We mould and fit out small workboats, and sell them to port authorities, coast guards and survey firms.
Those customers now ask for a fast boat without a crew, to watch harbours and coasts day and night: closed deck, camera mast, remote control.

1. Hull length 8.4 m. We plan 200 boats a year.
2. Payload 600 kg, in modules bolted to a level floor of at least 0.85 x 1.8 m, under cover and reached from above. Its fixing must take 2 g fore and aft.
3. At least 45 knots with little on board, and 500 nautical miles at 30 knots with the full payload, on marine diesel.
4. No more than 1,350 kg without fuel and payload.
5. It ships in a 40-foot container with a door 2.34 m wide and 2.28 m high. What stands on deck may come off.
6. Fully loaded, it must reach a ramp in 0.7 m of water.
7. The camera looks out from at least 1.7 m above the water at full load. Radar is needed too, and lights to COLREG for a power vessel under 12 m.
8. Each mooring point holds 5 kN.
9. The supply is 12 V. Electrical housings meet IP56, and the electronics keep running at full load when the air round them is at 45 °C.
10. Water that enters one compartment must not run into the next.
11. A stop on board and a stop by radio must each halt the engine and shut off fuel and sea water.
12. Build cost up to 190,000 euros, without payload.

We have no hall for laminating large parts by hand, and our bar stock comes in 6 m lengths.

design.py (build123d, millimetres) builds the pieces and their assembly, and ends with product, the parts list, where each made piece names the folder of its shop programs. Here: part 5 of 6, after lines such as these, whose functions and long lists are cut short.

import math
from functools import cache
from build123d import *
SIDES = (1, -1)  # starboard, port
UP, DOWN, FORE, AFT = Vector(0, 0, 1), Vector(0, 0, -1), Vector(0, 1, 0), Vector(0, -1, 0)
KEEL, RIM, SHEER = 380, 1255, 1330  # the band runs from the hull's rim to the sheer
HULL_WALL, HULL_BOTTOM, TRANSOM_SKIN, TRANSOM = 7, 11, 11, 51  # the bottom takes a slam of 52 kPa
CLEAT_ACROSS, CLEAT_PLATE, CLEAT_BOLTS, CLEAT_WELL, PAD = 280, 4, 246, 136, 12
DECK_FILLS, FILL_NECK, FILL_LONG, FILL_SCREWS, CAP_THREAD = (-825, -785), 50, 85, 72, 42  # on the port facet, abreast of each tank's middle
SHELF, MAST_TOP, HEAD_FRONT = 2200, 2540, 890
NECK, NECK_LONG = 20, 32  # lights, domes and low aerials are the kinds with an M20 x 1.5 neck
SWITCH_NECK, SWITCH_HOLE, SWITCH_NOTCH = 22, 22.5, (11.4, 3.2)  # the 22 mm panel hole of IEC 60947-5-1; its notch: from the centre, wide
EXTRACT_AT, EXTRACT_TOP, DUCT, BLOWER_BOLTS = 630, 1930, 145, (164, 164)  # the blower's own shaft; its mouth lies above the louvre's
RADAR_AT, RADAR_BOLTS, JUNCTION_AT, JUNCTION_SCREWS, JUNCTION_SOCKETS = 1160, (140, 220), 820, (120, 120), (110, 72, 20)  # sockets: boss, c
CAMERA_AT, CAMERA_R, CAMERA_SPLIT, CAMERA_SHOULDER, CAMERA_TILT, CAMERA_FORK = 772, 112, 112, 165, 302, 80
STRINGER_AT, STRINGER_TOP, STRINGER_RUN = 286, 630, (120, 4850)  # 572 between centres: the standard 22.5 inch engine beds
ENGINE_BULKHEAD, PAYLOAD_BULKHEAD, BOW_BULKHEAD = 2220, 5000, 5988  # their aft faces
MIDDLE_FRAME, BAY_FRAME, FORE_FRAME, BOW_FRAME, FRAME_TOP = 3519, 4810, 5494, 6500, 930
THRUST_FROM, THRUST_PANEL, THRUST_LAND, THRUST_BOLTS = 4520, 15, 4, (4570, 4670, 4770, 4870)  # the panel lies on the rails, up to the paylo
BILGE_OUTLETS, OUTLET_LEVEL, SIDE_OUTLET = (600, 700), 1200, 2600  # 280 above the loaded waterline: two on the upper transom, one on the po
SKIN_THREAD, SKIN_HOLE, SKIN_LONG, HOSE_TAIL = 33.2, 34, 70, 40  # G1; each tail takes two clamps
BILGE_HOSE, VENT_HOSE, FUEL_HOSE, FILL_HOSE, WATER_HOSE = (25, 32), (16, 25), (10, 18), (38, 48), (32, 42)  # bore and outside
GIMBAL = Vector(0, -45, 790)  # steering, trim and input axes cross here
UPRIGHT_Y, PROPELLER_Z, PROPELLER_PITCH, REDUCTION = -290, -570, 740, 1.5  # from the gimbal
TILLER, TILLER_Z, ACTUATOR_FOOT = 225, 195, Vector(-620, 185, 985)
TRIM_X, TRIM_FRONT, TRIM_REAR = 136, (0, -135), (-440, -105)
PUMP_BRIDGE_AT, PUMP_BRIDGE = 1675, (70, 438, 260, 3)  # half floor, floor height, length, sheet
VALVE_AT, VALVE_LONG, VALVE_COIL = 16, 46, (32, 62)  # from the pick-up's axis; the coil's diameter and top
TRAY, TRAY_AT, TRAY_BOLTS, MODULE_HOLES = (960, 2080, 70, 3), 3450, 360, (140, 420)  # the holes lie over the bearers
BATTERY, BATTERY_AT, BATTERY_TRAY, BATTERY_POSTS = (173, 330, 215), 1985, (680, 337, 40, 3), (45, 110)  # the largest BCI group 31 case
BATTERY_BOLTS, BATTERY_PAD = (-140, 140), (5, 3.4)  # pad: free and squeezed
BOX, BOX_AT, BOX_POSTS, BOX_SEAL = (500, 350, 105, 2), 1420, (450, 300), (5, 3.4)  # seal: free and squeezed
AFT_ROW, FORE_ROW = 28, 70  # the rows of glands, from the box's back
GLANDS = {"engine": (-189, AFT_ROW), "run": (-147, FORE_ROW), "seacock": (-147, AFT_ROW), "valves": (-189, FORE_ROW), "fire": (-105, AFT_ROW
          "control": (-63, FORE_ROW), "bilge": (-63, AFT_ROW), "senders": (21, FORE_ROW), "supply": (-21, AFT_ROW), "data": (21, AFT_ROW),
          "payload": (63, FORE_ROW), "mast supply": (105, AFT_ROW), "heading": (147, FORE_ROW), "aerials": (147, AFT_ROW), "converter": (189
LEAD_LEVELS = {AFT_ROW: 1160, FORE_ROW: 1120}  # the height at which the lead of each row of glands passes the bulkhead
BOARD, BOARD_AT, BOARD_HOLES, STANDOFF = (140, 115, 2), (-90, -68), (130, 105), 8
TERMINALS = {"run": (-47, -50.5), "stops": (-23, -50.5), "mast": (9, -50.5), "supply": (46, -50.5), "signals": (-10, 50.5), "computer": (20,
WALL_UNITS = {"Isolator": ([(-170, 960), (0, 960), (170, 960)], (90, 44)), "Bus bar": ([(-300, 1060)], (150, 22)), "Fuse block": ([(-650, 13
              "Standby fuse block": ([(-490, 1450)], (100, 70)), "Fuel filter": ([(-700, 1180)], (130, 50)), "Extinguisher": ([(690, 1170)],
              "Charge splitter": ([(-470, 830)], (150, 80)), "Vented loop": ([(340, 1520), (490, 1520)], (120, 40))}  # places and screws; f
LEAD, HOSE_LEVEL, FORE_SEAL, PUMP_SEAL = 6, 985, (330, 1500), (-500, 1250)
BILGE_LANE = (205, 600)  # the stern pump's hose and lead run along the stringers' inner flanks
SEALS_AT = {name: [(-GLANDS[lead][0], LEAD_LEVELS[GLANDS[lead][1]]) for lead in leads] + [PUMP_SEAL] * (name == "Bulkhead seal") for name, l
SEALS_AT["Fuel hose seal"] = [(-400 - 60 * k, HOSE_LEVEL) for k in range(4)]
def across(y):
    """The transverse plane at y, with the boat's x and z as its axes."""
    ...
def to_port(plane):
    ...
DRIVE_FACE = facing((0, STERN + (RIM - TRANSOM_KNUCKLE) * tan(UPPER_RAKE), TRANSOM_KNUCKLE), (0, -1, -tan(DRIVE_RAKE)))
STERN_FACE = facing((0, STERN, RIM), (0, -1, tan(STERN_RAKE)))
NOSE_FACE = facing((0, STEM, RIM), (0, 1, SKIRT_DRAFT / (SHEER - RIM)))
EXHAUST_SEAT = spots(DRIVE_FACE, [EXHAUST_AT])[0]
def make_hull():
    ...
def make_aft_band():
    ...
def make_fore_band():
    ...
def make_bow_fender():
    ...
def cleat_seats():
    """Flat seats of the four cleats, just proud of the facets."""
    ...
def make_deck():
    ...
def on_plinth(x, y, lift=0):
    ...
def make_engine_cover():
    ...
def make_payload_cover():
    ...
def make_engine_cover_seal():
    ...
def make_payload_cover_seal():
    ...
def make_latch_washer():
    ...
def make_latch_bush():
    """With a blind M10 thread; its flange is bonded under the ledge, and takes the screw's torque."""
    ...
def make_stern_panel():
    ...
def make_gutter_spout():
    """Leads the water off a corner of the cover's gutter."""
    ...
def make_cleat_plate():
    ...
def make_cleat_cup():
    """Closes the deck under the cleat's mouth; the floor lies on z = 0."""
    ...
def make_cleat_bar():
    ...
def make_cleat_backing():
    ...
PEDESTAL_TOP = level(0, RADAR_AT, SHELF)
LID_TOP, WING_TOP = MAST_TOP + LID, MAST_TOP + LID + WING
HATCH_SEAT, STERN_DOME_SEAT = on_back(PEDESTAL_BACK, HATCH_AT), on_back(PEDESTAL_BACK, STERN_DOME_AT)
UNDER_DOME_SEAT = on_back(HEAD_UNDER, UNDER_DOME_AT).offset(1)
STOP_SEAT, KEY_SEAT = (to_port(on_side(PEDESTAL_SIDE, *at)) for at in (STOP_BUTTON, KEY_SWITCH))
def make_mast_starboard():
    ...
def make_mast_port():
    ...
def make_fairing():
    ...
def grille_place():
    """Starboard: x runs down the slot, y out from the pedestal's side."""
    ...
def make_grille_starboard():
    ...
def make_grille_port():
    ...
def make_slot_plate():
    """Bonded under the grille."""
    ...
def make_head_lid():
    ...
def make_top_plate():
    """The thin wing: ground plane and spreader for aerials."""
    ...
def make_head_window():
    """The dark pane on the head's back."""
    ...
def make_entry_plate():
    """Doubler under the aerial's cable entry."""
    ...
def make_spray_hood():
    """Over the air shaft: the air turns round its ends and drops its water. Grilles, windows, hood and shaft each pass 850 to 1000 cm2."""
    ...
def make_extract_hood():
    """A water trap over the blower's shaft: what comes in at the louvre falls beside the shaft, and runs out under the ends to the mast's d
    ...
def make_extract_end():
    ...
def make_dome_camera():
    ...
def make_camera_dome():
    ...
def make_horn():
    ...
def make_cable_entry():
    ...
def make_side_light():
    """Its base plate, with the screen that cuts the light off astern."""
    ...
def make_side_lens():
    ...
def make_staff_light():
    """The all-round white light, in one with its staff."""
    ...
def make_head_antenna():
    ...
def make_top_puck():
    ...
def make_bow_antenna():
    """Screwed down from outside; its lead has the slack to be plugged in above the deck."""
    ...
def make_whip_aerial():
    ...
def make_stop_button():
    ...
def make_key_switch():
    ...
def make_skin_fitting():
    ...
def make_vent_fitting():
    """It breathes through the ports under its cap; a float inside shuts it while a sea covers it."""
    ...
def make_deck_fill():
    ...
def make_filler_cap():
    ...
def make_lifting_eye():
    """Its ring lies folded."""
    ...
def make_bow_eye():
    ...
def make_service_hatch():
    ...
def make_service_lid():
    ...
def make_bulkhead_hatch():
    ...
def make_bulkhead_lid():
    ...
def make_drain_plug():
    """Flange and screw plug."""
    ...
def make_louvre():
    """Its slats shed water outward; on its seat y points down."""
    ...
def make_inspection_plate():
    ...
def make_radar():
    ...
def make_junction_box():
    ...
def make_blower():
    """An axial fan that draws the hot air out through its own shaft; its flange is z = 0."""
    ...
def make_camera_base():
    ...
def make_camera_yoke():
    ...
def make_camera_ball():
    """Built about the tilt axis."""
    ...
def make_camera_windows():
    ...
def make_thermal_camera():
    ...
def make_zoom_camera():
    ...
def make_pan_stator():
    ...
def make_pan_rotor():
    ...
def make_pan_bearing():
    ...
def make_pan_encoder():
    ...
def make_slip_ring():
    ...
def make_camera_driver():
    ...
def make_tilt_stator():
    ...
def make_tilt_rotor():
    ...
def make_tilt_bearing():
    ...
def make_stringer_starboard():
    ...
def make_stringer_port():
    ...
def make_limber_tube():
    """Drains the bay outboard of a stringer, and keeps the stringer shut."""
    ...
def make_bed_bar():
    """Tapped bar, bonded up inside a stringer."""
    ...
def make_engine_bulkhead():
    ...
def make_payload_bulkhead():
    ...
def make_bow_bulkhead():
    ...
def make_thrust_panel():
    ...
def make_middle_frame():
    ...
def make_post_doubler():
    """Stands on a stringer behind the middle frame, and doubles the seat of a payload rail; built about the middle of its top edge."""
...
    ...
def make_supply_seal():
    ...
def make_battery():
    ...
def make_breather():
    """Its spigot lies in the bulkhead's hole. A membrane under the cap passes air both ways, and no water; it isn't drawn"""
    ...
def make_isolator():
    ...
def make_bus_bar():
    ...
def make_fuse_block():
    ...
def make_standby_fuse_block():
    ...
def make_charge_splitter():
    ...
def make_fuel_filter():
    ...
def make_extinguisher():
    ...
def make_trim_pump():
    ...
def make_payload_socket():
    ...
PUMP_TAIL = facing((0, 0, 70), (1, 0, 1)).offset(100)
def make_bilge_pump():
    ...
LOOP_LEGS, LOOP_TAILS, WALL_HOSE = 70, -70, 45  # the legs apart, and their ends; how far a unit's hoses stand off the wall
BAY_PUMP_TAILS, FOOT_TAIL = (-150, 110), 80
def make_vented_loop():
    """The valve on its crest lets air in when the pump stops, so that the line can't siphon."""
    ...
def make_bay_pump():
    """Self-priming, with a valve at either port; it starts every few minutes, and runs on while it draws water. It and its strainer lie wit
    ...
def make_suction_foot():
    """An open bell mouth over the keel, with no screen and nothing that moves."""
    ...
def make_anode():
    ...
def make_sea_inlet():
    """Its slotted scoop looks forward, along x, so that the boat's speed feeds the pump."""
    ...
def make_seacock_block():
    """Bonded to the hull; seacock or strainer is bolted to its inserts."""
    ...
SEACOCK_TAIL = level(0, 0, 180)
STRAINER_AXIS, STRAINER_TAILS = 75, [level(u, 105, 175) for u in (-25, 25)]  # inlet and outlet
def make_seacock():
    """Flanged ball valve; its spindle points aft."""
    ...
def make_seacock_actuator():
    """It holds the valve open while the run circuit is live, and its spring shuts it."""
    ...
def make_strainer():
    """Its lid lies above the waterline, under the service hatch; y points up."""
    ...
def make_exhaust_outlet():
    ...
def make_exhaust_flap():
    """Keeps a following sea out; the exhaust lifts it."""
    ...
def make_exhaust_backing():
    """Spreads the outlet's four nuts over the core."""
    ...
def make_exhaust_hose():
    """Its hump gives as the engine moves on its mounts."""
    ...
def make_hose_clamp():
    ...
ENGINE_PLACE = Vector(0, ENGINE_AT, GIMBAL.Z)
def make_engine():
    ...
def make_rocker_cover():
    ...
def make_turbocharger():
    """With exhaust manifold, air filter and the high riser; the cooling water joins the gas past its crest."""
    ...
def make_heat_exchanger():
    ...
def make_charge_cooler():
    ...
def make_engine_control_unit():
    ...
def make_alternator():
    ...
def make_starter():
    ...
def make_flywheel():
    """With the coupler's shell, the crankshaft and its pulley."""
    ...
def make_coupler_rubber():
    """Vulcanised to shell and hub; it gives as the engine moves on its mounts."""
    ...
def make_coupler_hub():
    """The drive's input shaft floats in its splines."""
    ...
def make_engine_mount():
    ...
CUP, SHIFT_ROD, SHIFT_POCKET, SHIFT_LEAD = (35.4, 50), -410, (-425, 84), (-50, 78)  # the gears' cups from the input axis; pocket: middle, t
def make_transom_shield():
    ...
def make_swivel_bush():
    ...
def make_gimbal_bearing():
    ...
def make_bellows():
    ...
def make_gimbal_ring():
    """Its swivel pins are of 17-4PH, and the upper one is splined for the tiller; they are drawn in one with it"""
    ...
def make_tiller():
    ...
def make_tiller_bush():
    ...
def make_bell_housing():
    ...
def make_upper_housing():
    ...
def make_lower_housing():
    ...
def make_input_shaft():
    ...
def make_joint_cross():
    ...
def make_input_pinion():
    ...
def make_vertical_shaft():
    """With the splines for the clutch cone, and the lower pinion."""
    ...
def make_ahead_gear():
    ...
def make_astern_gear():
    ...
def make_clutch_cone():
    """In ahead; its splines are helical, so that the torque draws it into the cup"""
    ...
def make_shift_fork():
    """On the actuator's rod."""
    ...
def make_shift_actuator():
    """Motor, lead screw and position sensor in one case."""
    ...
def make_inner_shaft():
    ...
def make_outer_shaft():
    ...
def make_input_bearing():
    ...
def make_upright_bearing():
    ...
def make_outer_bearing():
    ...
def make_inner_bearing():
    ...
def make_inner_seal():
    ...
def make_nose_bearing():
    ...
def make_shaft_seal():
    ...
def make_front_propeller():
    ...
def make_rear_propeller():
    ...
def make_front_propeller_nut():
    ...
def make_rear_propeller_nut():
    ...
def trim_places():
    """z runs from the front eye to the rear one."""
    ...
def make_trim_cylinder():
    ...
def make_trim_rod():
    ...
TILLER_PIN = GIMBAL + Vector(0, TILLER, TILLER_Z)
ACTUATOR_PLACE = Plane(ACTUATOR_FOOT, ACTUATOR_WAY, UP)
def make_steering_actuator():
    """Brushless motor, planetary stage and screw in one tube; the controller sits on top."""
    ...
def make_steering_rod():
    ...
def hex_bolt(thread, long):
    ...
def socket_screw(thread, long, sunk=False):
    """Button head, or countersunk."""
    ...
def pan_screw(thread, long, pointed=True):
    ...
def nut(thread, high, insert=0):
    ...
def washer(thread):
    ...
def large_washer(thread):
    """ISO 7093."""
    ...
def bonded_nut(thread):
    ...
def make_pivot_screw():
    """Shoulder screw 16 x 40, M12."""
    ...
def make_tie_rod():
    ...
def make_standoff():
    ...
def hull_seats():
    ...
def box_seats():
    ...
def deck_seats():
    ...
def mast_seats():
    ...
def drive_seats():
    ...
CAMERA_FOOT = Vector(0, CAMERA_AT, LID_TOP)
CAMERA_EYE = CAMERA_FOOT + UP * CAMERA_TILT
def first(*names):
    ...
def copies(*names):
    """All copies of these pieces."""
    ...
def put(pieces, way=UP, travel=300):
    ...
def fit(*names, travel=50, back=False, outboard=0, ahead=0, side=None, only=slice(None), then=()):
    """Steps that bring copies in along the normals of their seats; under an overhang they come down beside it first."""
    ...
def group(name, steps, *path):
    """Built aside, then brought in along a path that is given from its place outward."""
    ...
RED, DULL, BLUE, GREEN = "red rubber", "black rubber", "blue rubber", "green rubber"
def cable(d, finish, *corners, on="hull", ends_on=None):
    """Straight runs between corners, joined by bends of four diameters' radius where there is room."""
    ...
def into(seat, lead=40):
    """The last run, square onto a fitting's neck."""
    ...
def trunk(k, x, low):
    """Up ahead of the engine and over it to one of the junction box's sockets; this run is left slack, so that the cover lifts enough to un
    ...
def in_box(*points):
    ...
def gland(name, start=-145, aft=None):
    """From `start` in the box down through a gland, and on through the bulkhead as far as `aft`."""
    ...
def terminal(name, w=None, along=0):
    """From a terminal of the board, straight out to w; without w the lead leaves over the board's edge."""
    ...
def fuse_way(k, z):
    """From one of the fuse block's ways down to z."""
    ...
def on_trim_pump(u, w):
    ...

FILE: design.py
def standby_cables():
    """What stays live when the key is off."""
    (x, z), = WALL_UNITS["Standby fuse block"][0]
    way = lambda u, v, y: [(x + u, ENGINE_BULKHEAD - 36, z + v), (x + u, y, z + v)]
    wall, pumps = ENGINE_BULKHEAD - 28, [seat.offset(135).origin for seat in seats["Bilge pump"]]
    (seal_x, seal_z), (lane_x, lane_z) = PUMP_SEAL, BILGE_LANE
    to_pumps = [[(-lane_x, 1500, 660), (-lane_x, 1400, lane_z), (-lane_x, pumps[0].Y, lane_z), (0, pumps[0].Y, lane_z)], [(0, pumps[1].Y, 900)]]
    return [
        cable(12, RED, (-34, wall, 945), (-85, wall, 945), (-85, wall, z + 20), (x + 42, wall, z + 20)),  # from behind the house battery's main fuse
        cable(10, DULL, (-585, 2205, z - 28), (x - 42, 2205, z - 28)),
        cable(6, DULL, *way(30, 25, 2080), *trunk(1, -200, z + 25)),  # key switch
        cable(4, DULL, (x + 42, 2212, z - 20), (-260, 2212, z - 20), (-260, 2215, 1210), (-205, 2215, 1190), (-205, 2215, 1030), (-185, 2210, 1020), (-185, 2210, 991)),  # and on to the coils
        *[cable(6, DULL, *way(u, 5, 1950 + u), (-280, 1900 + u, 1320), (-280, 1900 + u, 1000), *run, pump) for u, run, pump in zip((-10, 10), to_pumps, pumps)],
        cable(LEAD, DULL, *way(seal_x - x, -25, 2110), (seal_x, 2110, seal_z), (seal_x, 2290, seal_z), (-560, 2290, 1180), seats["Bay pump"][0].from_local_coords((-42, 0, 58))),
        cable(LEAD, BLUE, *way(25, -20, 2100), (63, 2100, z - 20), *gland("bilge", aft=2100)[::-1], *in_box((-55, -135, 60), (-55, 0, 60), (-55, 0, 30), (-55, 17.5, 30)))]  # alarm


def box_cables():
    senders = [seat.offset(18).origin for seat in seats["Fuel sender"]]
    coils = [seat.from_local_coords((0, VALVE_COIL[1], VALVE_LONG / 2)) for seat in seats["Fuel valve"]]
    bottle = seats["Extinguisher"][0].from_local_coords((-45, 212, 76))
    actuator = [seats["Seacock"][0].from_local_coords((-70, 0, z)) for z in (200, 135)]
    aerials = gland("aerials")[1::-1]
    to_trunk = lambda name, k: gland(name, aft=2000)[:2] + trunk(k, -GLANDS[name][0], LEAD_LEVELS[GLANDS[name][1]])
    return [
        cable(10, RED, *terminal("supply"), *gland("supply", aft=2060), (21, 2060, 1215), (-560, 2075, 1215), *fuse_way(3, 1290)[::-1]),
        cable(8, RED, *in_box((185, -90, 36), (185, -90, FORE_ROW)), *gland("converter", aft=2090), (-189, 2090, 1190), (-560, 2100, 1190), *fuse_way(4, 1250)[::-1]),
        cable(8, DULL, *terminal("run", FORE_ROW), *gland("run", aft=2000), (147, 1880, 1075), (-183, 1420, 1070), (-183, 1000, 1070)),
        cable(LEAD, DULL, *terminal("run", along=-5), *gland("seacock", aft=2080), (215, 1900, 1120), (180, 1420, 680), *actuator),
        cable(LEAD, DULL, *terminal("run", 50, 5), *gland("valves"), coils[0] + Vector(5, -40, 35), coils[0] + Vector(5, 0, 35), coils[0] + Vector(5, 0, 0)),
        cable(5, DULL, *[coils[k] + Vector(-5, 0, z) for k, z in ((0, 0), (0, 30), (1, 30), (1, 0))]),
        cable(4, DULL, *terminal("stops", 85, 5), *in_box((165, 30, 85), (165, 30, 38))),  # radio stop
        cable(LEAD, RED, *terminal("stops", along=-5), *gland("fire", aft=2120), (105, 2120, bottle.Z + 20), (590, 2120, bottle.Z + 20), bottle - Vector(30, 0, 0), bottle),
        cable(LEAD, BLUE, *in_box((-172, 17.5, 45), (-172, -10, 45), (-186, -118, 45)), *gland("engine", aft=2000), (189, 1880, 1100), (-165, 1390, 1090), (-165, 1100, 1070), (-165, 1000, 1070)),
        cable(8, DULL, *terminal("mast", FORE_ROW), *to_trunk("control", 4)),
        cable(8, BLUE, *in_box((21, 47.5, 24), (21, 25, 24), (21, 15, 45), (21, -112, 45)), *to_trunk("data", 3)),
        cable(8, DULL, *in_box((105, -110, 25), (105, -125, 25)), *to_trunk("mast supply", 0)),
        cable(10, DULL, *in_box((147, 5, 25), (147, -15, 25), (147, -30, 45), (147, -112, 45)), *to_trunk("aerials", 2)),
        *[cable(4, DULL, *aerials, *in_box(*run)) for run in (((130, -130, 55), (50, -135, 55), (50, -135, 16), (50, -115, 16)),
                                                              ((130, -125, 95), (-200, -100, 95), (-200, -100, 32)))],  # receiver and transponder
        cable(LEAD, BLUE, *in_box((-10, 40, 30), (0, 40, 30), (0, 20, FORE_ROW)), *gland("senders"), senders[0] + Vector(5, -50, 60), senders[0] + Vector(5, 0, 60), senders[0] + Vector(5, 0, 0)),
        cable(5, BLUE, *[senders[k] + Vector(-5, 0, z) for k, z in ((0, 0), (0, 50), (1, 50), (1, 0))]),
        cable(LEAD, BLUE, *in_box((63, 80, 34), (63, 80, FORE_ROW)), *gland("payload", aft=2130), (-63, 2120, 1320), (-400, 2110, 1325), (-400, 2180, 1308), (-400, 2206, 1308)),
        cable(LEAD, DULL, *in_box((50, -80, 30), (50, -80, FORE_ROW)), *gland("heading")[:1], *in_box((147, -235, FORE_ROW)), (400, 2380, 1185), (480, 2380, 1300), (700, 2500, 1330), (600, 4500, 1300),
              (FORE_SEAL[0], 4900, FORE_SEAL[1]), (FORE_SEAL[0], 5100, FORE_SEAL[1]), (0, 5700, 1440), *into(seats["Bow antenna"][0])),
        *[cable(4, finish, *terminal(name, 40), *in_box((BOARD_AT[0] + TERMINALS[name][0], 17.5, 40))) for name, finish in (("computer", RED), ("signals", BLUE))],
        *[cable(4, RED, *terminal("computer", 70, 2), *in_box((u, v, 70), (u, v, w))) for u, v, w in ((40, 70, 34), (-215, 45, 27))],  # switch and fan
        *[cable(4, RED, *terminal("radio", 55), *in_box((u, v, 55), (u, v, w))) for u, v, w in ((165, 15, 38), (5, -70, 30), (-210, -20, 32))],
        *[cable(d, BLUE, *in_box(*run)) for d, *run in ((6, (-10, 90, 20), (10, 90, 20)), (6, (110, 90, 20), (130, 90, 20)), (4, (-10, 34, 15), (50, 34, 15), (50, 15, 15)),
                                                        (4, (5, -55, 15), (5, 24, 15), (-10, 24, 15)), (4, (-174, -5, 15), (-174, 17.5, 15)))]]


def drive_cables():
    """CAN and the run circuit, on from the engine's control unit to steering, trim and shift; one lead goes on from the shield into the leg, with a bow over the bellows that full lock takes up."""
    plug = lambda z: [(-215, 760, z), (-330, 760, z)]
    lead = lambda y, up=0, aside=0: GIMBAL + Vector(SHIFT_LEAD[0] + aside, y, SHIFT_LEAD[1] + up)
    return [cable(6, BLUE, *plug(1040), (-450, 500, 1100), (-450, 330, 1040), (-450, 218, 1040), ends_on="actuator"),
            cable(6, BLUE, *plug(1020), (-330, 270, 1150), (560, 270, 1150), (640, 360, 930), on_trim_pump(-20, 190), on_trim_pump(-20, 115)),
            cable(6, BLUE, *plug(1000), (-330, 270, 880), (-60, 240, 880), (-60, 62, 880)),
            cable(8, DULL, lead(93.5), lead(68), lead(-15, 15, 75), lead(-100), lead(-128), ends_on="leg"), cable(8, DULL, lead(-128), lead(-390), on="leg")]


def mast_cables():
    lid = lambda x, y: on_plinth(x, y, 70).origin
    up_to = lambda x, y, z: [lid(x, y), (x, y, z)]
    entry, whip = seats["Cable entry"][0], seats["Whip aerial"][0]
    below = lambda y, deep: on_plinth(0, y, -deep).origin
    cables = [cable(8, DULL, *up_to(0, CAMERA_AT, LID_TOP + 4)), cable(8, DULL, *up_to(0, 880, 1960), *into(PEDESTAL_TOP, 80), PEDESTAL_TOP.origin),
              cable(6, DULL, below(JUNCTION_AT, JUNCTION_SOCKETS[2]), below(JUNCTION_AT, 130), below(EXTRACT_AT, 130), below(EXTRACT_AT, PAD + 70)),  # blower
              cable(5, DULL, *up_to(70, 755, 1870), (165, 745, 1870), (165, 500, 1870), *into(STERN_DOME_SEAT)), cable(5, DULL, *up_to(-70, 755, 1880), *into(STOP_SEAT)),
              cable(5, DULL, *up_to(-70, 785, 1860), *into(KEY_SEAT)),
              cable(5, DULL, *up_to(-15, 755, 2330), *into(UNDER_DOME_SEAT)), cable(5, DULL, *up_to(15, 755, 2380), *into(seats["Staff light"][0])),
              cable(5, DULL, *up_to(15, 770, 2400), *into(seats["Head antenna"][0])),
              cable(5, DULL, *up_to(55, 755, 2390), entry.offset(-70).origin, entry.offset(70).origin, (290, 320, 2480), *into(whip))]
    for k, side in enumerate(SIDES):
        cables += [cable(5, DULL, *up_to(side * 60, 810, 2400), *into(seats["Dome camera"][k])), cable(5, DULL, *up_to(side * 35, 755, 2400), *into(seats["Horn"][k])),
                   cable(5, DULL, *up_to(side * 40, 880, 2000), (side * 100, 1300, 2090), (side * 212, 1330, 2090), *into(seats["Side light"][k], 50)),
                   cable(5, DULL, *up_to(side * 60, 880, 2020), (side * 100, 1050, 2150), (side * 205, 1050, 2150), *into(seats["Top puck"][k], 80))]
    return cables


def camera_cables():
    at = lambda *points: [CAMERA_FOOT + Vector(x, 0, z) for x, z in points]
    arm = lambda side: [(side * 5, 100), (side * 5, 140), (side * 96, 140), (side * 96, CAMERA_TILT)]
    return [cable(3, DULL, *at((11, 40), (60, 40), (60, 24))), cable(3, RED, *at((75, 24), (75, 76), (42.5, 76))),
            cable(3, RED, *at(*arm(1), (61, CAMERA_TILT), (61, CAMERA_TILT + 15)), on="yoke"),
            cable(4, DULL, *at(*arm(-1), (-46, CAMERA_TILT), (-28, CAMERA_TILT + 7)), on="yoke", ends_on="ball")]


def hoses():
    fuel, vent, bilge, water = FUEL_HOSE[1], VENT_HOSE[1], BILGE_HOSE[1], WATER_HOSE[1]
    off = lambda seat, tail, lead: [seat.from_local_coords(tail.offset(by).origin) for by in (0, lead)]
    feeds = [seat.offset(VALVE_LONG + HOSE_TAIL).origin for seat in seats["Fuel valve"]]
    returns, vents = ([seat.from_local_coords((0, -12 - HOSE_TAIL, ELBOW_AT)) for seat in seats[name]] for name in ("Fuel return", "Vent elbow"))
    bilge_outlets, vent_outlets = ([[seat.offset(-SKIN_LONG - HOSE_TAIL - lead).origin for lead in (150, 0)] for seat in seats[name]] for name in ("Skin fitting", "Vent fitting"))
    (stern_pump, fore_pump), (lane_x, lane_z) = seats["Bilge pump"], BILGE_LANE
    pumps = [[*off(stern_pump, PUMP_TAIL, 78), (lane_x, 440, lane_z), (lane_x, 1270, lane_z), (lane_x, 1440, 710)], off(fore_pump, PUMP_TAIL, 190)]
    legs = [[seat.from_local_coords((way * LOOP_LEGS / 2, LOOP_TAILS, WALL_HOSE)) for way in SIDES] for seat in seats["Vented loop"]]
    foot, suction, delivery = (seats[name][0].from_local_coords((0, v, WALL_HOSE)) for name, v in (("Suction foot", FOOT_TAIL), *(("Bay pump", v) for v in BAY_PUMP_TAILS)))
    inlet, outlet = (off(seats["Strainer"][0], tail, 150) for tail in STRAINER_TAILS)
    at = lambda point, z: (point.X, point.Y, z)

    def lane(k, tail, y, aft):
        """From a tank's valve or elbow to port, and along the tank tops through the bulkhead."""
        x, seal = SEALS_AT["Fuel hose seal"][0][0] - 30 * k, SEALS_AT["Fuel hose seal"][k][0]
        return [tail, *((*at, HOSE_LEVEL) for at in [(tail.X, y), (x, y), *([(x, 2520), (seal, 2340)] if k else []), (seal, aft)])]

    return [
        *[cable(FILL_HOSE[1], DULL, fill.offset(-FILL_LONG).origin, fill.offset(-230).origin, neck.offset(190).origin, neck.offset(FILLER[3]).origin)
          for fill, neck in zip(seats["Deck fill"], seats["Filler neck"])],
        cable(fuel, DULL, *lane(0, feeds[0], 2355, 2116), (-550, 2116, 1160), (-600, 2116, 1180), (-648, 2116, 1180)),
        cable(fuel, DULL, *lane(2, feeds[1], 3638, 2142), (-560, 2142, 1180), (-648, 2142, 1180)),
        cable(fuel, DULL, (-700, 2105, 1180), (-700, 1850, 1180), (-560, 1500, 1200), (-60, 1440, 1180), (-60, 1320, 1150)),
        cable(fuel, DULL, *lane(1, returns[0], 2960, 1900), (-400, 1760, 1140), (20, 1560, 1150), (20, 1320, 1150)),
        cable(fuel, DULL, *lane(3, returns[1], 4240, 1880), (-470, 1700, 1160), (-20, 1500, 1150), (-20, 1320, 1150)),
        *[cable(vent, DULL, tail, (tail.X, y, HOSE_LEVEL), (tail.X - 100, y, RAIL_TOP + 25), (-520, y, RAIL_TOP + 25), *head) for tail, y, head in zip(vents, (3150, 4440), vent_outlets)],
        *[cable(bilge, "white rubber", *run, (leg.X, y, 780), at(leg, 880), leg) for run, y, leg in zip(pumps, (1640, PUMP_BRIDGE_AT), (legs[1][1], legs[0][0]))],
        *[cable(bilge, "white rubber", leg, at(leg, 1330), (leg.X, 1960, 1320), (x, y, 1290), (x, 500, 1240), *skin) for leg, x, y, skin in zip((legs[0][1], legs[1][0]), BILGE_OUTLETS, (1700, 1820), bilge_outlets)],
        cable(bilge, "white rubber", foot, at(foot, 740), at(suction, 820), suction),
        cable(bilge, "white rubber", delivery, at(delivery, 1420), (-660, SIDE_OUTLET, 1420), *bilge_outlets[2]),
        cable(water, DULL, *off(seats["Seacock"][0], SEACOCK_TAIL, 150), (-560, 1500, 780), *inlet[::-1]),
        cable(water, DULL, *outlet, (-440, 1605, 1005), (226, 1540, 900), (226, 1330, 900)),
        *[cable(7, DULL, on_trim_pump(-52, 70 + k), (200, 190 + k, 875), (150, 210, 780 - 1.5 * k), (38 - k, 210, 780 - 1.5 * k), (38 - k, 105, 780 - 1.5 * k)) for k in (0, 14)],  # trim oil
        *[cable(7, DULL, (side * x, 119.5, 560), (side * x, 20, z), (side * TRIM_X, y, z), (side * TRIM_X, y, port), ends_on=f"{name} cylinder")
          for side, name in zip(SIDES, ("starboard", "port")) for x, y, z, port in ((100, -107, 520, 633), (116, -330, 500, 648))]]


if __name__ == "__main__":
    seats = hull_seats() | box_seats() | deck_seats() | mast_seats() | drive_seats()
    bed_bar, lead_seal, aft_band, fore_band, latch_bush = make_bed_bar(), make_bulkhead_seal(), make_aft_band(), make_fore_band(), make_latch_bush()
    limber_tube, transom_knee, fuel_hose_seal, trunk_seal, supply_seal = make_limber_tube(), make_transom_knee(), make_fuel_hose_seal(), make_trunk_seal(), make_supply_seal()
    bulkhead_hatch, bulkhead_lid, drain_plug, extract_end, vented_loop = make_bulkhead_hatch(), make_bulkhead_lid(), make_drain_plug(), make_extract_end(), make_vented_loop()
    fuel_valve, fuel_return, seacock_block, bolt_10x40, bolt_6x70 = make_fuel_valve(), make_fuel_return(), make_seacock_block(), hex_bolt(10, 40), hex_bolt(6, 70)
    latch_washer, sunk_10x25, gutter_spout, slot_plate, breather = make_latch_washer(), socket_screw(10, 25, True), make_gutter_spout(), make_slot_plate(), make_breather()
    cleat_plate, cleat_cup, cleat_bar, cleat_backing = make_cleat_plate(), make_cleat_cup(), make_cleat_bar(), make_cleat_backing()
    deck_fill, lifting_eye, large_10, large_12 = make_deck_fill(), make_lifting_eye(), large_washer(10), large_washer(12)
    button_8x30, entry_plate, dome_camera, camera_dome = socket_screw(8, 30), make_entry_plate(), make_dome_camera(), make_camera_dome()
    horn, cable_entry, side_light, top_puck, neck_nut = make_horn(), make_cable_entry(), make_side_light(), make_top_puck(), nut(NECK, 10)
    side_lens, switch_nut, skin_nut = make_side_lens(), nut(SWITCH_NECK, 6), nut(SKIN_THREAD, 10)
    tapping_13, button_6x16, button_6x25, button_6x20 = pan_screw(4.8, 13), socket_screw(6, 16), socket_screw(6, 25), socket_screw(6, 20)
    bonded_6, bonded_8, button_8x20, washer_8, bolt_8x35 = bonded_nut(6), bonded_nut(8), socket_screw(8, 20), washer(8), hex_bolt(8, 35)
    bolt_6x25, nut_6, tilt_bearing, tank_shell = hex_bolt(6, 25), nut(6, 5.2, 1.8), make_tilt_bearing(), make_tank_shell()
    tank_end, tank_baffle, tank_top, tank_lug = make_tank_end(), make_tank_baffle(), make_tank_top(), make_tank_lug()
    tank_pad, filler_neck, filler_cap, tank_spud = make_tank_pad(), make_filler_neck(), make_filler_cap(), make_tank_spud()
    fuel_pickup, vent_elbow, fuel_sender, bolt_12x30 = make_fuel_pickup(), make_vent_elbow(), make_fuel_sender(), hex_bolt(12, 30)
    rail_bracket, bolt_10x35, washer_10, nut_10 = make_rail_bracket(), hex_bolt(10, 35), washer(10), nut(10, 8.4, 3)
    post_doubler, bolt_10x50 = make_post_doubler(), hex_bolt(10, 50)
    payload_rail, tray_bearer, bolt_10x25, bolt_12x25, bilge_pump = make_payload_rail(), make_tray_bearer(), hex_bolt(10, 25), hex_bolt(12, 25), make_bilge_pump()
    battery, battery_chock, tie_rod, thin_12 = make_battery(), make_battery_chock(), make_tie_rod(), nut(12, 6)
    isolator, box_mount, box_post, vent_fitting, bolt_8x25 = make_isolator(), make_box_mount(), make_box_post(), make_vent_fitting(), hex_bolt(8, 25)
    button_8x16, button_4x16, standoff, board_screw, sink_pin = socket_screw(8, 16), socket_screw(4, 16), make_standoff(), pan_screw(3, 6, False), make_sink_pin()
    cable_gland, anode, skin_fitting, tapping_32 = make_cable_gland(), make_anode(), make_skin_fitting(), pan_screw(4.8, 32)
    hose_clamp, engine_mount, washer_12, bolt_12x35 = make_hose_clamp(), make_engine_mount(), washer(12), hex_bolt(12, 35)
    plain_16, nut_16, washer_16, inner_bearing = nut(16, 14.8), nut(16, 14.8, 4.8), washer(16), make_inner_bearing()
    bolt_12x90, sunk_12x35, pivot_screw, nut_12 = hex_bolt(12, 90), socket_screw(12, 35, True), make_pivot_screw(), nut(12, 10.8, 3.6)
    buoyancy_block, swivel_bush, input_bearing, upright_bearing = make_buoyancy_block(), make_swivel_bush(), make_input_bearing(), make_upright_bearing()
    outer_bearing, shaft_seal, trim_cylinder, trim_rod = make_outer_bearing(), make_shaft_seal(), make_trim_cylinder(), make_trim_rod()
    bolt_10x20, bonded_10, bolt_6x65, washer_6, washer_4 = hex_bolt(10, 20), bonded_nut(10), hex_bolt(6, 65), washer(6), washer(4)

    assembly = Compound(children=[
        Location() * make_hull(),  # Hull-1
        Location(DRIVE_FACE.offset(-TRANSOM_SKIN)) * make_transom_core(),  # Transom core-1
        Location() * make_stringer_starboard(),  # Stringer starboard-1
        Location() * make_stringer_port(),  # Stringer port-1
        *[Location(p) * bed_bar for p in seats["Bed bar"]],  # Bed bar
        *[Location(p) * limber_tube for p in seats["Limber tube"]],  # Limber tube
        *[Location(p) * transom_knee for p in seats["Transom knee"]],  # Transom knee
        Location(across(ENGINE_BULKHEAD)) * make_engine_bulkhead(),  # Engine bulkhead-1
        Location(across(PAYLOAD_BULKHEAD)) * make_payload_bulkhead(),  # Payload bulkhead-1
        Location(across(BOW_BULKHEAD)) * make_bow_bulkhead(),  # Bow bulkhead-1
        Location(across(MIDDLE_FRAME)) * make_middle_frame(),  # Middle frame-1
        *[Location(p) * post_doubler for p in seats["Post doubler"]],  # Post doubler
        Location(across(BAY_FRAME)) * make_bay_frame(),  # Bay frame-1
        Location(across(FORE_FRAME)) * make_fore_frame(),  # Fore frame-1
        Location(across(BOW_FRAME)) * make_bow_frame(),  # Bow frame-1
        *[Location(p) * buoyancy_block for p in seats["Buoyancy block"]],  # Buoyancy block
        *[Location(p) * lead_seal for p in seats["Bulkhead seal"]],  # Bulkhead seal
        *[Location(p) * fuel_hose_seal for p in seats["Fuel hose seal"]],  # Fuel hose seal
        *[Location(p) * trunk_seal for p in seats["Trunk seal"]],  # Trunk seal
        *[Location(p) * supply_seal for p in seats["Supply seal"]],  # Supply seal
        *[Location(p) * bulkhead_hatch for p in seats["Bulkhead hatch"]],  # Bulkhead hatch
        *[Location(p) * bulkhead_lid for p in seats["Bulkhead lid"]],  # Bulkhead lid
        *[Location(p) * tapping_13 for p in seats["Bulkhead hatch screw"]],  # Bulkhead hatch screw
        *[Location(p) * drain_plug for p in seats["Drain plug"]],  # Drain plug
        *[Location(p) * tapping_13 for p in seats["Drain screw"]],  # Drain screw
        *[Location(p) * breather for p in seats["Breather"]],  # Breather
        *[Location(p) * tapping_13 for p in seats["Breather screw"]],  # Breather screw
        Location(seats["Bow eye"][0]) * make_bow_eye(),  # Bow eye-1
        *[Location(p) * large_12 for p in seats["Bow eye washer"]],  # Bow eye washer
        *[Location(p) * nut_12 for p in seats["Bow eye nut"]],  # Bow eye nut
        Location() * make_deck(),  # Deck-1
        *[Location(p) * aft_band for p in seats["Aft band"]],  # Aft band
        *[Location(p) * fore_band for p in seats["Fore band"]],  # Fore band
        Location(NOSE_FACE) * Pos(0, (RIM - SHEER) / 2, 0) * make_bow_fender(),  # Bow fender-1
        Location(STERN_FACE) * make_stern_panel(),  # Stern panel-1
        Location() * make_engine_cover(),  # Engine cover-1
        Location() * make_payload_cover(),  # Payload cover-1
        Location() * make_engine_cover_seal(),  # Engine cover seal-1
        Location() * make_payload_cover_seal(),  # Payload cover seal-1
        *[Location(p) * latch_bush for p in seats["Latch bush"]],  # Latch bush
        *[Location(p) * latch_washer for p in seats["Latch washer"]],  # Latch washer
        *[Location(p) * sunk_10x25 for p in seats["Latch screw"]],  # Latch screw
        *[Location(p) * gutter_spout for p in seats["Gutter spout"]],  # Gutter spout
        *[Location(p) * cleat_plate for p in seats["Cleat plate"]],  # Cleat plate
        *[Location(p) * cleat_cup for p in seats["Cleat cup"]],  # Cleat cup
        *[Location(p) * cleat_bar for p in seats["Cleat bar"]],  # Cleat bar
        *[Location(p) * cleat_backing for p in seats["Cleat backing"]],  # Cleat backing
        *[Location(p) * button_8x30 for p in seats["Cleat screw"]],  # Cleat screw
        Location(seats["Bow antenna"][0]) * make_bow_antenna(),  # Bow antenna-1
        *[Location(p) * button_6x16 for p in seats["Antenna screw"]],  # Antenna screw
        *[Location(p) * bonded_6 for p in seats["Antenna nut"]],  # Antenna nut
        *[Location(p) * deck_fill for p in seats["Deck fill"]],  # Deck fill
        *[Location(p) * button_6x20 for p in seats["Fill screw"]],  # Fill screw
        *[Location(p) * nut_6 for p in seats["Fill nut"]],  # Fill nut
        *[Location(p) * filler_cap for p in seats["Filler cap"]],  # Filler cap
        Location(seats["Service hatch"][0]) * make_service_hatch(),  # Service hatch-1
        Location(seats["Service hatch"][0]) * make_service_lid(),  # Service lid-1
        *[Location(p) * tapping_13 for p in seats["Service screw"]],  # Service screw
        *[Location(p) * lifting_eye for p in seats["Lifting eye"]],  # Lifting eye
        *[Location(p) * large_10 for p in seats["Eye washer"]],  # Eye washer
        *[Location(p) * nut_10 for p in seats["Eye nut"]],  # Eye nut
        Location() * make_mast_starboard(),  # Mast starboard-1
        Location() * make_mast_port(),  # Mast port-1
        Location() * make_fairing(),  # Fairing-1
        Location(grille_place()) * make_grille_starboard(),  # Grille starboard-1
        Location(to_port(grille_place())) * make_grille_port(),  # Grille port-1
        *[Location(p) * slot_plate for p in seats["Slot plate"]],  # Slot plate
        Pos(0, 0, MAST_TOP) * make_head_lid(),  # Head lid-1
        Pos(0, 0, LID_TOP) * make_top_plate(),  # Top plate-1
        Location(seats["Head window"][0]) * make_head_window(),  # Head window-1
        *[Location(p) * entry_plate for p in seats["Entry plate"]],  # Entry plate
        *[Location(p) * dome_camera for p in seats["Dome camera"]],  # Dome camera
        *[Location(p) * camera_dome for p in seats["Camera dome"]],  # Camera dome
        *[Location(p) * horn for p in seats["Horn"]],  # Horn
        *[Location(p) * cable_entry for p in seats["Cable entry"]],  # Cable entry
        *[Location(p) * side_light for p in seats["Side light"]],  # Side light
        *[Location(p) * side_lens for p in seats["Side lens"]],  # Side lens
        *[Location(p) * top_puck for p in seats["Top puck"]],  # Top puck
        Location(seats["Stop button"][0]) * make_stop_button(),  # Stop button-1
        Location(seats["Key switch"][0]) * make_key_switch(),  # Key switch-1
        *[Location(p) * switch_nut for p in seats["Switch nut"]],  # Switch nut
        Location(seats["Inspection plate"][0]) * make_inspection_plate(),  # Inspection plate-1
        Location(seats["Staff light"][0]) * make_staff_light(),  # Staff light-1
        Location(seats["Head antenna"][0]) * make_head_antenna(),  # Head antenna-1
        Location(seats["Whip aerial"][0]) * make_whip_aerial(),  # Whip aerial-1
        Location(seats["Radar"][0]) * make_radar(),  # Radar-1
        Location(seats["Spray hood"][0]) * make_spray_hood(),  # Spray hood-1
        Location(seats["Blower"][0]) * make_blower(),  # Blower-1
        *[Location(p) * bolt_6x25 for p in seats["Blower bolt"]],  # Blower bolt
        *[Location(p) * nut_6 for p in seats["Blower nut"]],  # Blower nut
        Location(seats["Extract hood"][0]) * make_extract_hood(),  # Extract hood-1
        *[Location(p) * extract_end for p in seats["Extract end"]],  # Extract end
        Location(seats["Louvre"][0]) * make_louvre(),  # Louvre-1
        *[Location(p) * tapping_13 for p in seats["Louvre screw"]],  # Louvre screw
        Location(seats["Junction box"][0]) * make_junction_box(),  # Junction box-1
        *[Location(p) * neck_nut for p in seats["Mast nut"]],  # Mast nut
        *[Location(p) * neck_nut for p in seats["Top nut"]],  # Top nut
        *[Location(p) * neck_nut for p in seats["Light nut"]],  # Light nut
        *[Location(p) * tapping_13 for p in seats["Hatch screw"]],  # Hatch screw
        *[Location(p) * button_6x16 for p in seats["Wing screw"]],  # Wing screw
        *[Location(p) * button_6x25 for p in seats["Lid screw"]],  # Lid screw

        *[Location(p) * button_6x20 for p in seats["Camera screw"]],  # Camera screw
        *[Location(p) * button_6x20 for p in seats["Fairing screw"]],  # Fairing screw
        *[Location(p) * bonded_6 for p in seats["Lid nut"]],  # Lid nut
        *[Location(p) * bonded_6 for p in seats["Fairing nut"]],  # Fairing nut
        *[Location(p) * bonded_8 for p in seats["Foot nut"]],  # Foot nut
        *[Location(p) * button_8x20 for p in seats["Radar bolt"]],  # Radar bolt
        *[Location(p) * washer_8 for p in seats["Mast washer"]],  # Mast washer
        *[Location(p) * bolt_8x35 for p in seats["Mast bolt"]],  # Mast bolt
        *[Location(p) * bolt_6x25 for p in seats["Hood bolt"]],  # Hood bolt
        *[Location(p) * nut_6 for p in seats["Hood nut"]],  # Hood nut
        *[Location(p) * button_6x25 for p in seats["Junction screw"]],  # Junction screw
        Pos(CAMERA_FOOT) * make_camera_base(),  # Camera base-1
        Pos(CAMERA_FOOT) * make_camera_driver(),  # Camera driver-1
        Pos(CAMERA_FOOT) * make_slip_ring(),  # Slip ring-1
        Pos(CAMERA_FOOT) * make_pan_stator(),  # Pan stator-1
        Pos(CAMERA_FOOT) * make_pan_bearing(),  # Pan bearing-1
        Pos(CAMERA_FOOT) * make_camera_yoke(),  # Camera yoke-1
        Pos(CAMERA_FOOT) * make_pan_rotor(),  # Pan rotor-1
        Pos(CAMERA_FOOT) * make_pan_encoder(),  # Pan encoder-1
        Pos(CAMERA_FOOT) * make_tilt_stator(),  # Tilt stator-1
        *[place * tilt_bearing for place in [Pos(CAMERA_EYE) * Pos(side * (CAMERA_FORK - 5), 0, 0) for side in SIDES]],  # Tilt bearing
        Pos(CAMERA_EYE) * make_camera_ball(),  # Camera ball-1
        Pos(CAMERA_EYE) * make_tilt_rotor(),  # Tilt rotor-1
        Pos(CAMERA_EYE) * make_camera_windows(),  # Camera windows-1
        Pos(CAMERA_EYE) * make_thermal_camera(),  # Thermal camera-1
        Pos(CAMERA_EYE) * make_zoom_camera(),  # Zoom camera-1
        *[Location(p) * tank_shell for p in seats["Tank shell"]],  # Tank shell
        *[Location(p) * tank_end for p in seats["Tank end"]],  # Tank end
        *[Location(p) * tank_baffle for p in seats["Tank baffle"]],  # Tank baffle
        *[Location(p) * tank_top for p in seats["Tank top"]],  # Tank top
        *[Location(p) * tank_lug for p in seats["Tank lug"]],  # Tank lug
        *[Location(p) * tank_pad for p in seats["Tank pad"]],  # Tank pad
        *[Location(p) * filler_neck for p in seats["Filler neck"]],  # Filler neck
        *[Location(p) * tank_spud for p in seats["Tank spud"]],  # Tank spud
        *[Location(p) * fuel_pickup for p in seats["Fuel pickup"]],  # Fuel pickup
        *[Location(p) * fuel_valve for p in seats["Fuel valve"]],  # Fuel valve
        *[Location(p) * fuel_return for p in seats["Fuel return"]],  # Fuel return
        *[Location(p) * vent_elbow for p in seats["Vent elbow"]],  # Vent elbow
        *[Location(p) * fuel_sender for p in seats["Fuel sender"]],  # Fuel sender
        *[Location(p) * bolt_12x30 for p in seats["Tank bolt"]],  # Tank bolt
        *[Location(p) * rail_bracket for p in seats["Rail bracket"]],  # Rail bracket
        *[Location(p) * bolt_10x35 for p in seats["Bracket bolt"]],  # Bracket bolt
        *[Location(p) * bolt_10x50 for p in seats["Post bolt"]],  # Post bolt
        *[Location(p) * washer_10 for p in seats["Bracket washer"]],  # Bracket washer
        *[Location(p) * nut_10 for p in seats["Bracket nut"]],  # Bracket nut
        *[Location(p) * payload_rail for p in seats["Payload rail"]],  # Payload rail
        *[Location(p) * bolt_10x25 for p in seats["Rail bolt"]],  # Rail bolt
        *[Location(p) * nut_10 for p in seats["Rail nut"]],  # Rail nut
        Pos(0, 0, RAIL_TOP + THRUST_PANEL) * make_thrust_panel(),  # Thrust panel-1
        *[Location(p) * large_10 for p in seats["Thrust washer"]],  # Thrust washer
        *[Location(p) * bolt_10x40 for p in seats["Thrust bolt"]],  # Thrust bolt
        *[Location(p) * nut_10 for p in seats["Thrust nut"]],  # Thrust nut
        *[Location(p) * tray_bearer for p in seats["Tray bearer"]],  # Tray bearer
        *[Location(p) * bolt_10x25 for p in seats["Bearer bolt"]],  # Bearer bolt
        *[Location(p) * nut_10 for p in seats["Bearer nut"]],  # Bearer nut
        Pos(0, TRAY_AT, TRAY_FOOT) * make_payload_tray(),  # Payload tray-1
        *[Location(p) * bolt_10x20 for p in seats["Tray bolt"]],  # Tray bolt
        *[Location(p) * bonded_10 for p in seats["Tray nut"]],  # Tray nut
        Location(seats["Payload socket"][0]) * make_payload_socket(),  # Payload socket-1
        *[Location(p) * tapping_13 for p in seats["Socket screw"]],  # Socket screw
        Pos(0, PUMP_BRIDGE_AT, 0) * make_pump_bridge(),  # Pump bridge-1
        *[Location(p) * bolt_12x25 for p in seats["Bridge bolt"]],  # Bridge bolt
        Location(seats["Bay pump"][0]) * make_bay_pump(),  # Bay pump-1
        Location(seats["Suction foot"][0]) * make_suction_foot(),  # Suction foot-1
        *[Location(p) * tapping_13 for p in seats["Bay screw"]],  # Bay screw
        Location(seats["Pump bracket"][0]) * make_pump_bracket(),  # Pump bracket-1
        *[Location(p) * tapping_32 for p in seats["Pump bracket screw"]],  # Pump bracket screw
        *[Location(p) * bilge_pump for p in seats["Bilge pump"]],  # Bilge pump
        *[Location(p) * tapping_13 for p in seats["Pump screw"]],  # Pump screw
        Pos(0, BATTERY_AT, STRINGER_TOP) * make_battery_tray(),  # Battery tray-1
        *[Location(p) * battery for p in seats["Battery"]],  # Battery
        *[Location(p) * battery_chock for p in seats["Battery chock"]],  # Battery chock
        Pos(0, BATTERY_AT, STRAP_FOOT) * make_battery_strap(),  # Battery strap-1
        Pos(0, BATTERY_AT, STRAP_FOOT - BATTERY_PAD[0]) * make_battery_pad(),  # Battery pad-1
        *[Location(p) * bolt_12x30 for p in seats["Battery bolt"]],  # Battery bolt
        *[Location(p) * tie_rod for p in seats["Tie rod"]],  # Tie rod
        *[Location(p) * thin_12 for p in seats["Tie rod nut"]],  # Tie rod nut
        *[Location(p) * washer_12 for p in seats["Strap washer"]],  # Strap washer
        *[Location(p) * nut_12 for p in seats["Strap nut"]],  # Strap nut
        *[Location(p) * isolator for p in seats["Isolator"]],  # Isolator
        Location(seats["Bus bar"][0]) * make_bus_bar(),  # Bus bar-1
        Location(seats["Fuse block"][0]) * make_fuse_block(),  # Fuse block-1
        Location(seats["Standby fuse block"][0]) * make_standby_fuse_block(),  # Standby fuse block-1
        Location(seats["Fuel filter"][0]) * make_fuel_filter(),  # Fuel filter-1
        Location(seats["Extinguisher"][0]) * make_extinguisher(),  # Extinguisher-1
        Location(seats["Charge splitter"][0]) * make_charge_splitter(),  # Charge splitter-1
        *[Location(p) * vented_loop for p in seats["Vented loop"]],  # Vented loop
        *[Location(p) * tapping_13 for p in seats["Wall screw"]],  # Wall screw
        Location(BOX_BACK) * make_electronics_box(),  # Electronics box-1
        Location(BOX_BACK) * make_heat_sink_starboard(),  # Heat sink starboard-1
        Location(BOX_BACK) * make_heat_sink_port(),  # Heat sink port-1
        *[Location(p) * sink_pin for p in seats["Sink pin"]],  # Sink pin
        Location(BOX_BACK.offset(BOX[2] + BOX_SEAL[1] - BOX_SEAL[0])) * make_box_gasket(),  # Box gasket-1
        Location(seats["Box lid"][0]) * make_box_lid(),  # Box lid-1
        *[Location(p) * box_mount for p in seats["Box mount"]],  # Box mount
        *[Location(p) * box_post for p in seats["Box post"]],  # Box post
        *[Location(p) * washer_8 for p in seats["Box washer"]],  # Box washer
        *[Location(p) * button_8x16 for p in seats["Box screw, thread lock"]],  # Box screw, thread lock
        *[Location(p) * button_8x20 for p in seats["Mount screw"]],  # Mount screw
        Location(seats["Computer"][0]) * make_computer(),  # Computer-1
        Location(seats["Network switch"][0]) * make_network_switch(),  # Network switch-1
        Location(seats["Radio"][0]) * make_radio(),  # Radio-1
        Location(seats["Converter"][0]) * make_converter(),  # Converter-1
        Location(seats["Inertial unit"][0]) * make_inertial_unit(),  # Inertial unit-1
        Location(seats["Satellite receiver"][0]) * make_satellite_receiver(),  # Satellite receiver-1
        Location(seats["AIS transponder"][0]) * make_ais_transponder(),  # AIS transponder-1
        Location(seats["Box fan"][0]) * make_box_fan(),  # Box fan-1
        Location(seats["Control board"][0]) * make_control_board(),  # Control board-1
        *[Location(p) * washer_4 for p in seats["Unit washer"]],  # Unit washer
        *[Location(p) * button_4x16 for p in seats["Unit screw, thread lock"]],  # Unit screw, thread lock
        *[Location(p) * standoff for p in seats["Standoff"]],  # Standoff
        *[Location(p) * board_screw for p in seats["Board screw"]],  # Board screw
        *[Location(p) * cable_gland for p in seats["Cable gland"]],  # Cable gland
        Location(seats["Box breather"][0]) * make_box_breather(),  # Box breather-1
        *[Location(p) * neck_nut for p in seats["Gland nut"]],  # Gland nut
        *[Location(p) * anode for p in seats["Anode"]],  # Anode
        *[Location(p) * bolt_6x65 for p in seats["Anode bolt"]],  # Anode bolt
        *[Location(p) * washer_6 for p in seats["Anode washer"]],  # Anode washer
        *[Location(p) * nut_6 for p in seats["Anode nut"]],  # Anode nut
        *[Location(p) * skin_fitting for p in seats["Skin fitting"]],  # Skin fitting
        *[Location(p) * skin_nut for p in seats["Skin nut"]],  # Skin nut
        *[Location(p) * vent_fitting for p in seats["Vent fitting"]],  # Vent fitting
        *[Location(p) * neck_nut for p in seats["Vent nut"]],  # Vent nut
        Location(seats["Sea inlet"][0]) * make_sea_inlet(),  # Sea inlet-1
        Location(seats["Seacock"][0]) * make_seacock(),  # Seacock-1
        Location(seats["Seacock"][0]) * make_seacock_actuator(),  # Seacock actuator-1
        *[Location(p) * seacock_block for p in seats["Seacock block"]],  # Seacock block
        Location(seats["Strainer"][0]) * make_strainer(),  # Strainer-1
        *[Location(p) * bolt_8x25 for p in seats["Strainer bolt"]],  # Strainer bolt
        *[Location(p) * bolt_8x25 for p in seats["Seacock bolt"]],  # Seacock bolt
        Location(seats["Trim pump"][0]) * make_trim_pump(),  # Trim pump-1
        *[Location(p) * tapping_32 for p in seats["Trim pump screw"]],  # Trim pump screw
        Location(EXHAUST_SEAT) * make_exhaust_outlet(),  # Exhaust outlet-1
        Location(EXHAUST_SEAT) * make_exhaust_flap(),  # Exhaust flap-1
        Location(EXHAUST_SEAT) * make_exhaust_hose(),  # Exhaust hose-1
        *[Location(p) * hose_clamp for p in seats["Hose clamp"]],  # Hose clamp
        Location(seats["Exhaust backing"][0]) * make_exhaust_backing(),  # Exhaust backing-1
        *[Location(p) * bolt_6x70 for p in seats["Exhaust bolt"]],  # Exhaust bolt
        *[Location(p) * nut_6 for p in seats["Exhaust nut"]],  # Exhaust nut
        Pos(ENGINE_PLACE) * make_engine(),  # Engine-1
        Pos(ENGINE_PLACE) * make_rocker_cover(),  # Rocker cover-1
        Pos(ENGINE_PLACE) * make_turbocharger(),  # Turbocharger-1
        Pos(ENGINE_PLACE) * make_heat_exchanger(),  # Heat exchanger-1
        Pos(ENGINE_PLACE) * make_charge_cooler(),  # Charge cooler-1
        Pos(ENGINE_PLACE) * make_engine_control_unit(),  # Engine control unit-1
        Pos(ENGINE_PLACE) * make_alternator(),  # Alternator-1
        Pos(ENGINE_PLACE) * make_starter(),  # Starter-1
        Pos(ENGINE_PLACE) * make_flywheel(),  # Flywheel-1
        Pos(ENGINE_PLACE) * make_coupler_rubber(),  # Coupler rubber-1
        Pos(ENGINE_PLACE) * make_coupler_hub(),  # Coupler hub-1
        *[Location(p) * engine_mount for p in seats["Engine mount"]],  # Engine mount
        *[Location(p) * washer_12 for p in seats["Mount washer"]],  # Mount washer
        *[Location(p) * bolt_12x35 for p in seats["Mount bolt"]],  # Mount bolt
        *[Location(p) * plain_16 for p in seats["Jack nut"]],  # Jack nut
        *[Location(p) * washer_16 for p in seats["Jack washer"]],  # Jack washer
        *[Location(p) * washer_16 for p in seats["Foot washer"]],  # Foot washer
        *[Location(p) * nut_16 for p in seats["Engine nut"]],  # Engine nut
        Location(DRIVE_FACE.offset(-TRANSOM)) * make_inner_plate(),  # Inner plate-1
        *[Location(p) * washer_12 for p in seats["Shield washer"]],  # Shield washer
        *[Location(p) * bolt_12x90 for p in seats["Shield bolt"]],  # Shield bolt
        *[Location(p) * large_12 for p in seats["Arm washer"]],  # Arm washer
        *[Location(p) * bolt_12x90 for p in seats["Arm bolt"]],  # Arm bolt
        *[Location(p) * washer_12 for p in seats["Plate washer"]],  # Plate washer
        *[Location(p) * nut_12 for p in seats["Arm nut"]],  # Arm nut
        Pos(ACTUATOR_FOOT) * make_steering_bracket(),  # Steering bracket-1
        *[Location(p) * sunk_12x35 for p in seats["Steering screw"]],  # Steering screw
        Location(ACTUATOR_PLACE) * make_steering_actuator(),  # Steering actuator-1
        Location(ACTUATOR_PLACE) * make_steering_rod(),  # Steering rod-1
        *[Location(p) * pivot_screw for p in seats["Pivot screw"]],  # Pivot screw
        *[Location(p) * nut_12 for p in seats["Pivot nut"]],  # Pivot nut
        Pos(GIMBAL) * make_transom_shield(),  # Transom shield-1
        Pos(GIMBAL) * make_gimbal_bearing(),  # Gimbal bearing-1
        Pos(GIMBAL) * make_bellows(),  # Bellows-1
        Pos(GIMBAL) * make_gimbal_ring(),  # Gimbal ring-1
        Pos(GIMBAL) * make_tiller(),  # Tiller-1
        Pos(TILLER_PIN) * make_tiller_bush(),  # Tiller bush-1
        Pos(GIMBAL) * make_bell_housing(),  # Bell housing-1
        Pos(GIMBAL) * make_upper_housing(),  # Upper housing-1
        Pos(GIMBAL) * make_lower_housing(),  # Lower housing-1
        Pos(GIMBAL) * make_input_shaft(),  # Input shaft-1
        Pos(GIMBAL) * make_joint_cross(),  # Joint cross-1
        Pos(GIMBAL) * make_input_pinion(),  # Input pinion-1
        Pos(GIMBAL) * make_vertical_shaft(),  # Vertical shaft-1
        Pos(GIMBAL) * make_astern_gear(),  # Astern gear-1
        Pos(GIMBAL) * make_ahead_gear(),  # Ahead gear-1
        Pos(GIMBAL) * make_clutch_cone(),  # Clutch cone-1
        Pos(GIMBAL) * make_shift_fork(),  # Shift fork-1
        Pos(GIMBAL) * make_shift_actuator(),  # Shift actuator-1
        Pos(GIMBAL) * make_inner_seal(),  # Inner seal-1
        Pos(GIMBAL) * make_inner_shaft(),  # Inner shaft-1
        Pos(GIMBAL) * make_outer_shaft(),  # Outer shaft-1
        Pos(GIMBAL) * make_nose_bearing(),  # Nose bearing-1
        *[Location(p) * swivel_bush for p in seats["Swivel bush"]],  # Swivel bush
        *[Location(p) * input_bearing for p in seats["Input bearing"]],  # Input bearing
        *[Location(p) * upright_bearing for p in seats["Upright bearing"]],  # Upright bearing
        *[Location(p) * outer_bearing for p in seats["Outer bearing"]],  # Outer bearing
        *[Location(p) * inner_bearing for p in seats["Inner bearing"]],  # Inner bearing
        *[Location(p) * shaft_seal for p in seats["Shaft seal"]],  # Shaft seal
        *[Location(p) * trim_cylinder for p in seats["Trim cylinder"]],  # Trim cylinder
        *[Location(p) * trim_rod for p in seats["Trim rod"]],  # Trim rod
        Location(seats["Front propeller"][0]) * make_front_propeller(),  # Front propeller-1
        Location(seats["Rear propeller"][0]) * make_rear_propeller(),  # Rear propeller-1
        Location(seats["Front propeller nut"][0]) * make_front_propeller_nut(),  # Front propeller nut-1
        Location(seats["Rear propeller nut"][0]) * make_rear_propeller_nut(),  # Rear propeller nut-1
    ])

    crank_parts = first("Flywheel", "Coupler rubber", "Coupler hub")
    engine_parts = first("Engine", "Rocker cover", "Turbocharger", "Heat exchanger", "Charge cooler", "Engine control unit", "Alternator", "Starter") + crank_parts
    leg_parts = copies("Bell housing", "Upper housing", "Lower housing", "Input bearing", "Upright bearing", "Outer bearing", "Nose bearing", "Shaft seal", "Shift actuator")
    outer_shaft_parts = copies("Outer shaft", "Inner bearing", "Inner seal")
    drive_parts = leg_parts + outer_shaft_parts + copies("Transom shield", "Swivel bush", "Gimbal bearing", "Bellows", "Gimbal ring", "Tiller", "Tiller bush", "Input shaft", "Joint cross",
                                                         "Input pinion", "Vertical shaft", "Ahead gear", "Astern gear", "Clutch cone", "Shift fork", "Inner shaft", "Trim cylinder", "Trim rod")
    yoke_parts = first("Camera yoke", "Pan rotor", "Pan encoder", "Tilt stator")
    ball_parts = first("Camera ball", "Tilt rotor", "Camera windows", "Thermal camera", "Zoom camera", "Tilt bearing") + ["Tilt bearing-2"]
    camera_parts = first("Camera base", "Camera driver", "Slip ring", "Pan stator", "Pan bearing") + yoke_parts + ball_parts
    stringers, halves = first("Stringer starboard", "Stringer port"), first("Mast starboard", "Mast port")
    bulkheads, shells, tops = first("Engine bulkhead", "Payload bulkhead", "Bow bulkhead"), copies("Tank shell"), copies("Tank top")
    frames, sinks = first("Middle frame", "Bay frame", "Fore frame", "Bow frame"), first("Heat sink starboard", "Heat sink port")
    upright_at, propeller_at = GIMBAL + Vector(0, UPRIGHT_Y, 0), GIMBAL + Vector(0, UPRIGHT_Y, PROPELLER_Z)
    trim_sides = list(zip((1, 2), ("starboard", "port"), trim_places()))

    def share(name, k, of):
        count = len(seats[name]) // of
        return slice(k * count, (k + 1) * count)

    def tank_steps(k):
        mine = lambda name: copies(name)[share(name, k, 2)]
        steps = [put(mine("Tank shell")), put(mine("Tank baffle"), UP, 400)]
        for end, way in enumerate((AFT, FORE)):
            steps += [put([mine("Tank end")[end]], way, 100), put(mine("Tank lug")[2 * end:2 * end + 2], way, 100)]
        steps += [put(mine(name), UP, 60) for name in ("Tank top", "Filler neck", "Tank spud", "Vent elbow", "Fuel return")]
        steps += [put(mine("Fuel sender"), UP, 330), *group(f"pickup {k + 1}", [put(mine("Fuel pickup")), put(mine("Fuel valve"), AFT, 30)], UP * 330)]
        return group(f"tank {k + 1}", steps, UP * 1300)

    def cleat_steps(k):
        out = cleat_seats()[k].z_dir
        return group(f"cleat {k + 1}", [put([f"Cleat {part}-{k + 1}"], out * way, 80) for part, way in (("plate", 1), ("bar", 1), ("cup", -1))], out * 80)

    def half_steps(k):
        side = SIDES[k]
        steps = [put([halves[k]]), *fit("Foot nut", "Lid nut", travel=20, outboard=-400, side=side), put([f"Entry plate-{k + 1}"], (side, 0, 0), 30),
                 *fit("Fairing nut", "Dome camera", "Camera dome", "Horn", "Cable entry", "Stop button", "Key switch", "Mast nut", "Switch nut", travel=350, side=side)]
        return group(f"half {k + 1}", steps, (side * 100, 0, 0))

    def stringer_steps(k):
        side = SIDES[k]
        return group(f"stringer {k + 1}", [put([stringers[k]]), put([f"Bed bar-{k + 1}"], DOWN, 250), *fit("Limber tube", travel=160, side=side)], UP * 1000)

    def grille_steps(k):
        side, name = SIDES[k], ("Grille starboard", "Grille port")[k]
        return group(f"grille {k + 1}", [put(first(name)), *fit("Slot plate", side=side)], (side * 150, 0, 0))

    def sink_steps(k):
        return group(f"sink {k + 1}", [put([sinks[k]]), *fit("Sink pin", side=SIDES[k])], AFT * 50)

    exhaust_way, seacock = -EXHAUST_SEAT.z_dir, seats["Seacock"][0]
    clamps = copies("Hose clamp")
    mount_steps = [put(copies("Engine mount")), *fit("Jack nut", "Jack washer", travel=100)]
    engine_steps = [*mount_steps, put(engine_parts, UP, 400), *fit("Foot washer", "Engine nut", travel=45, outboard=300),
                    *group("exhaust", [put(first("Exhaust hose")), *[put([clamps[k]], exhaust_way * (1 if k > 1 else -1), 70) for k in (1, 0, 3, 2)]], exhaust_way * -150)]
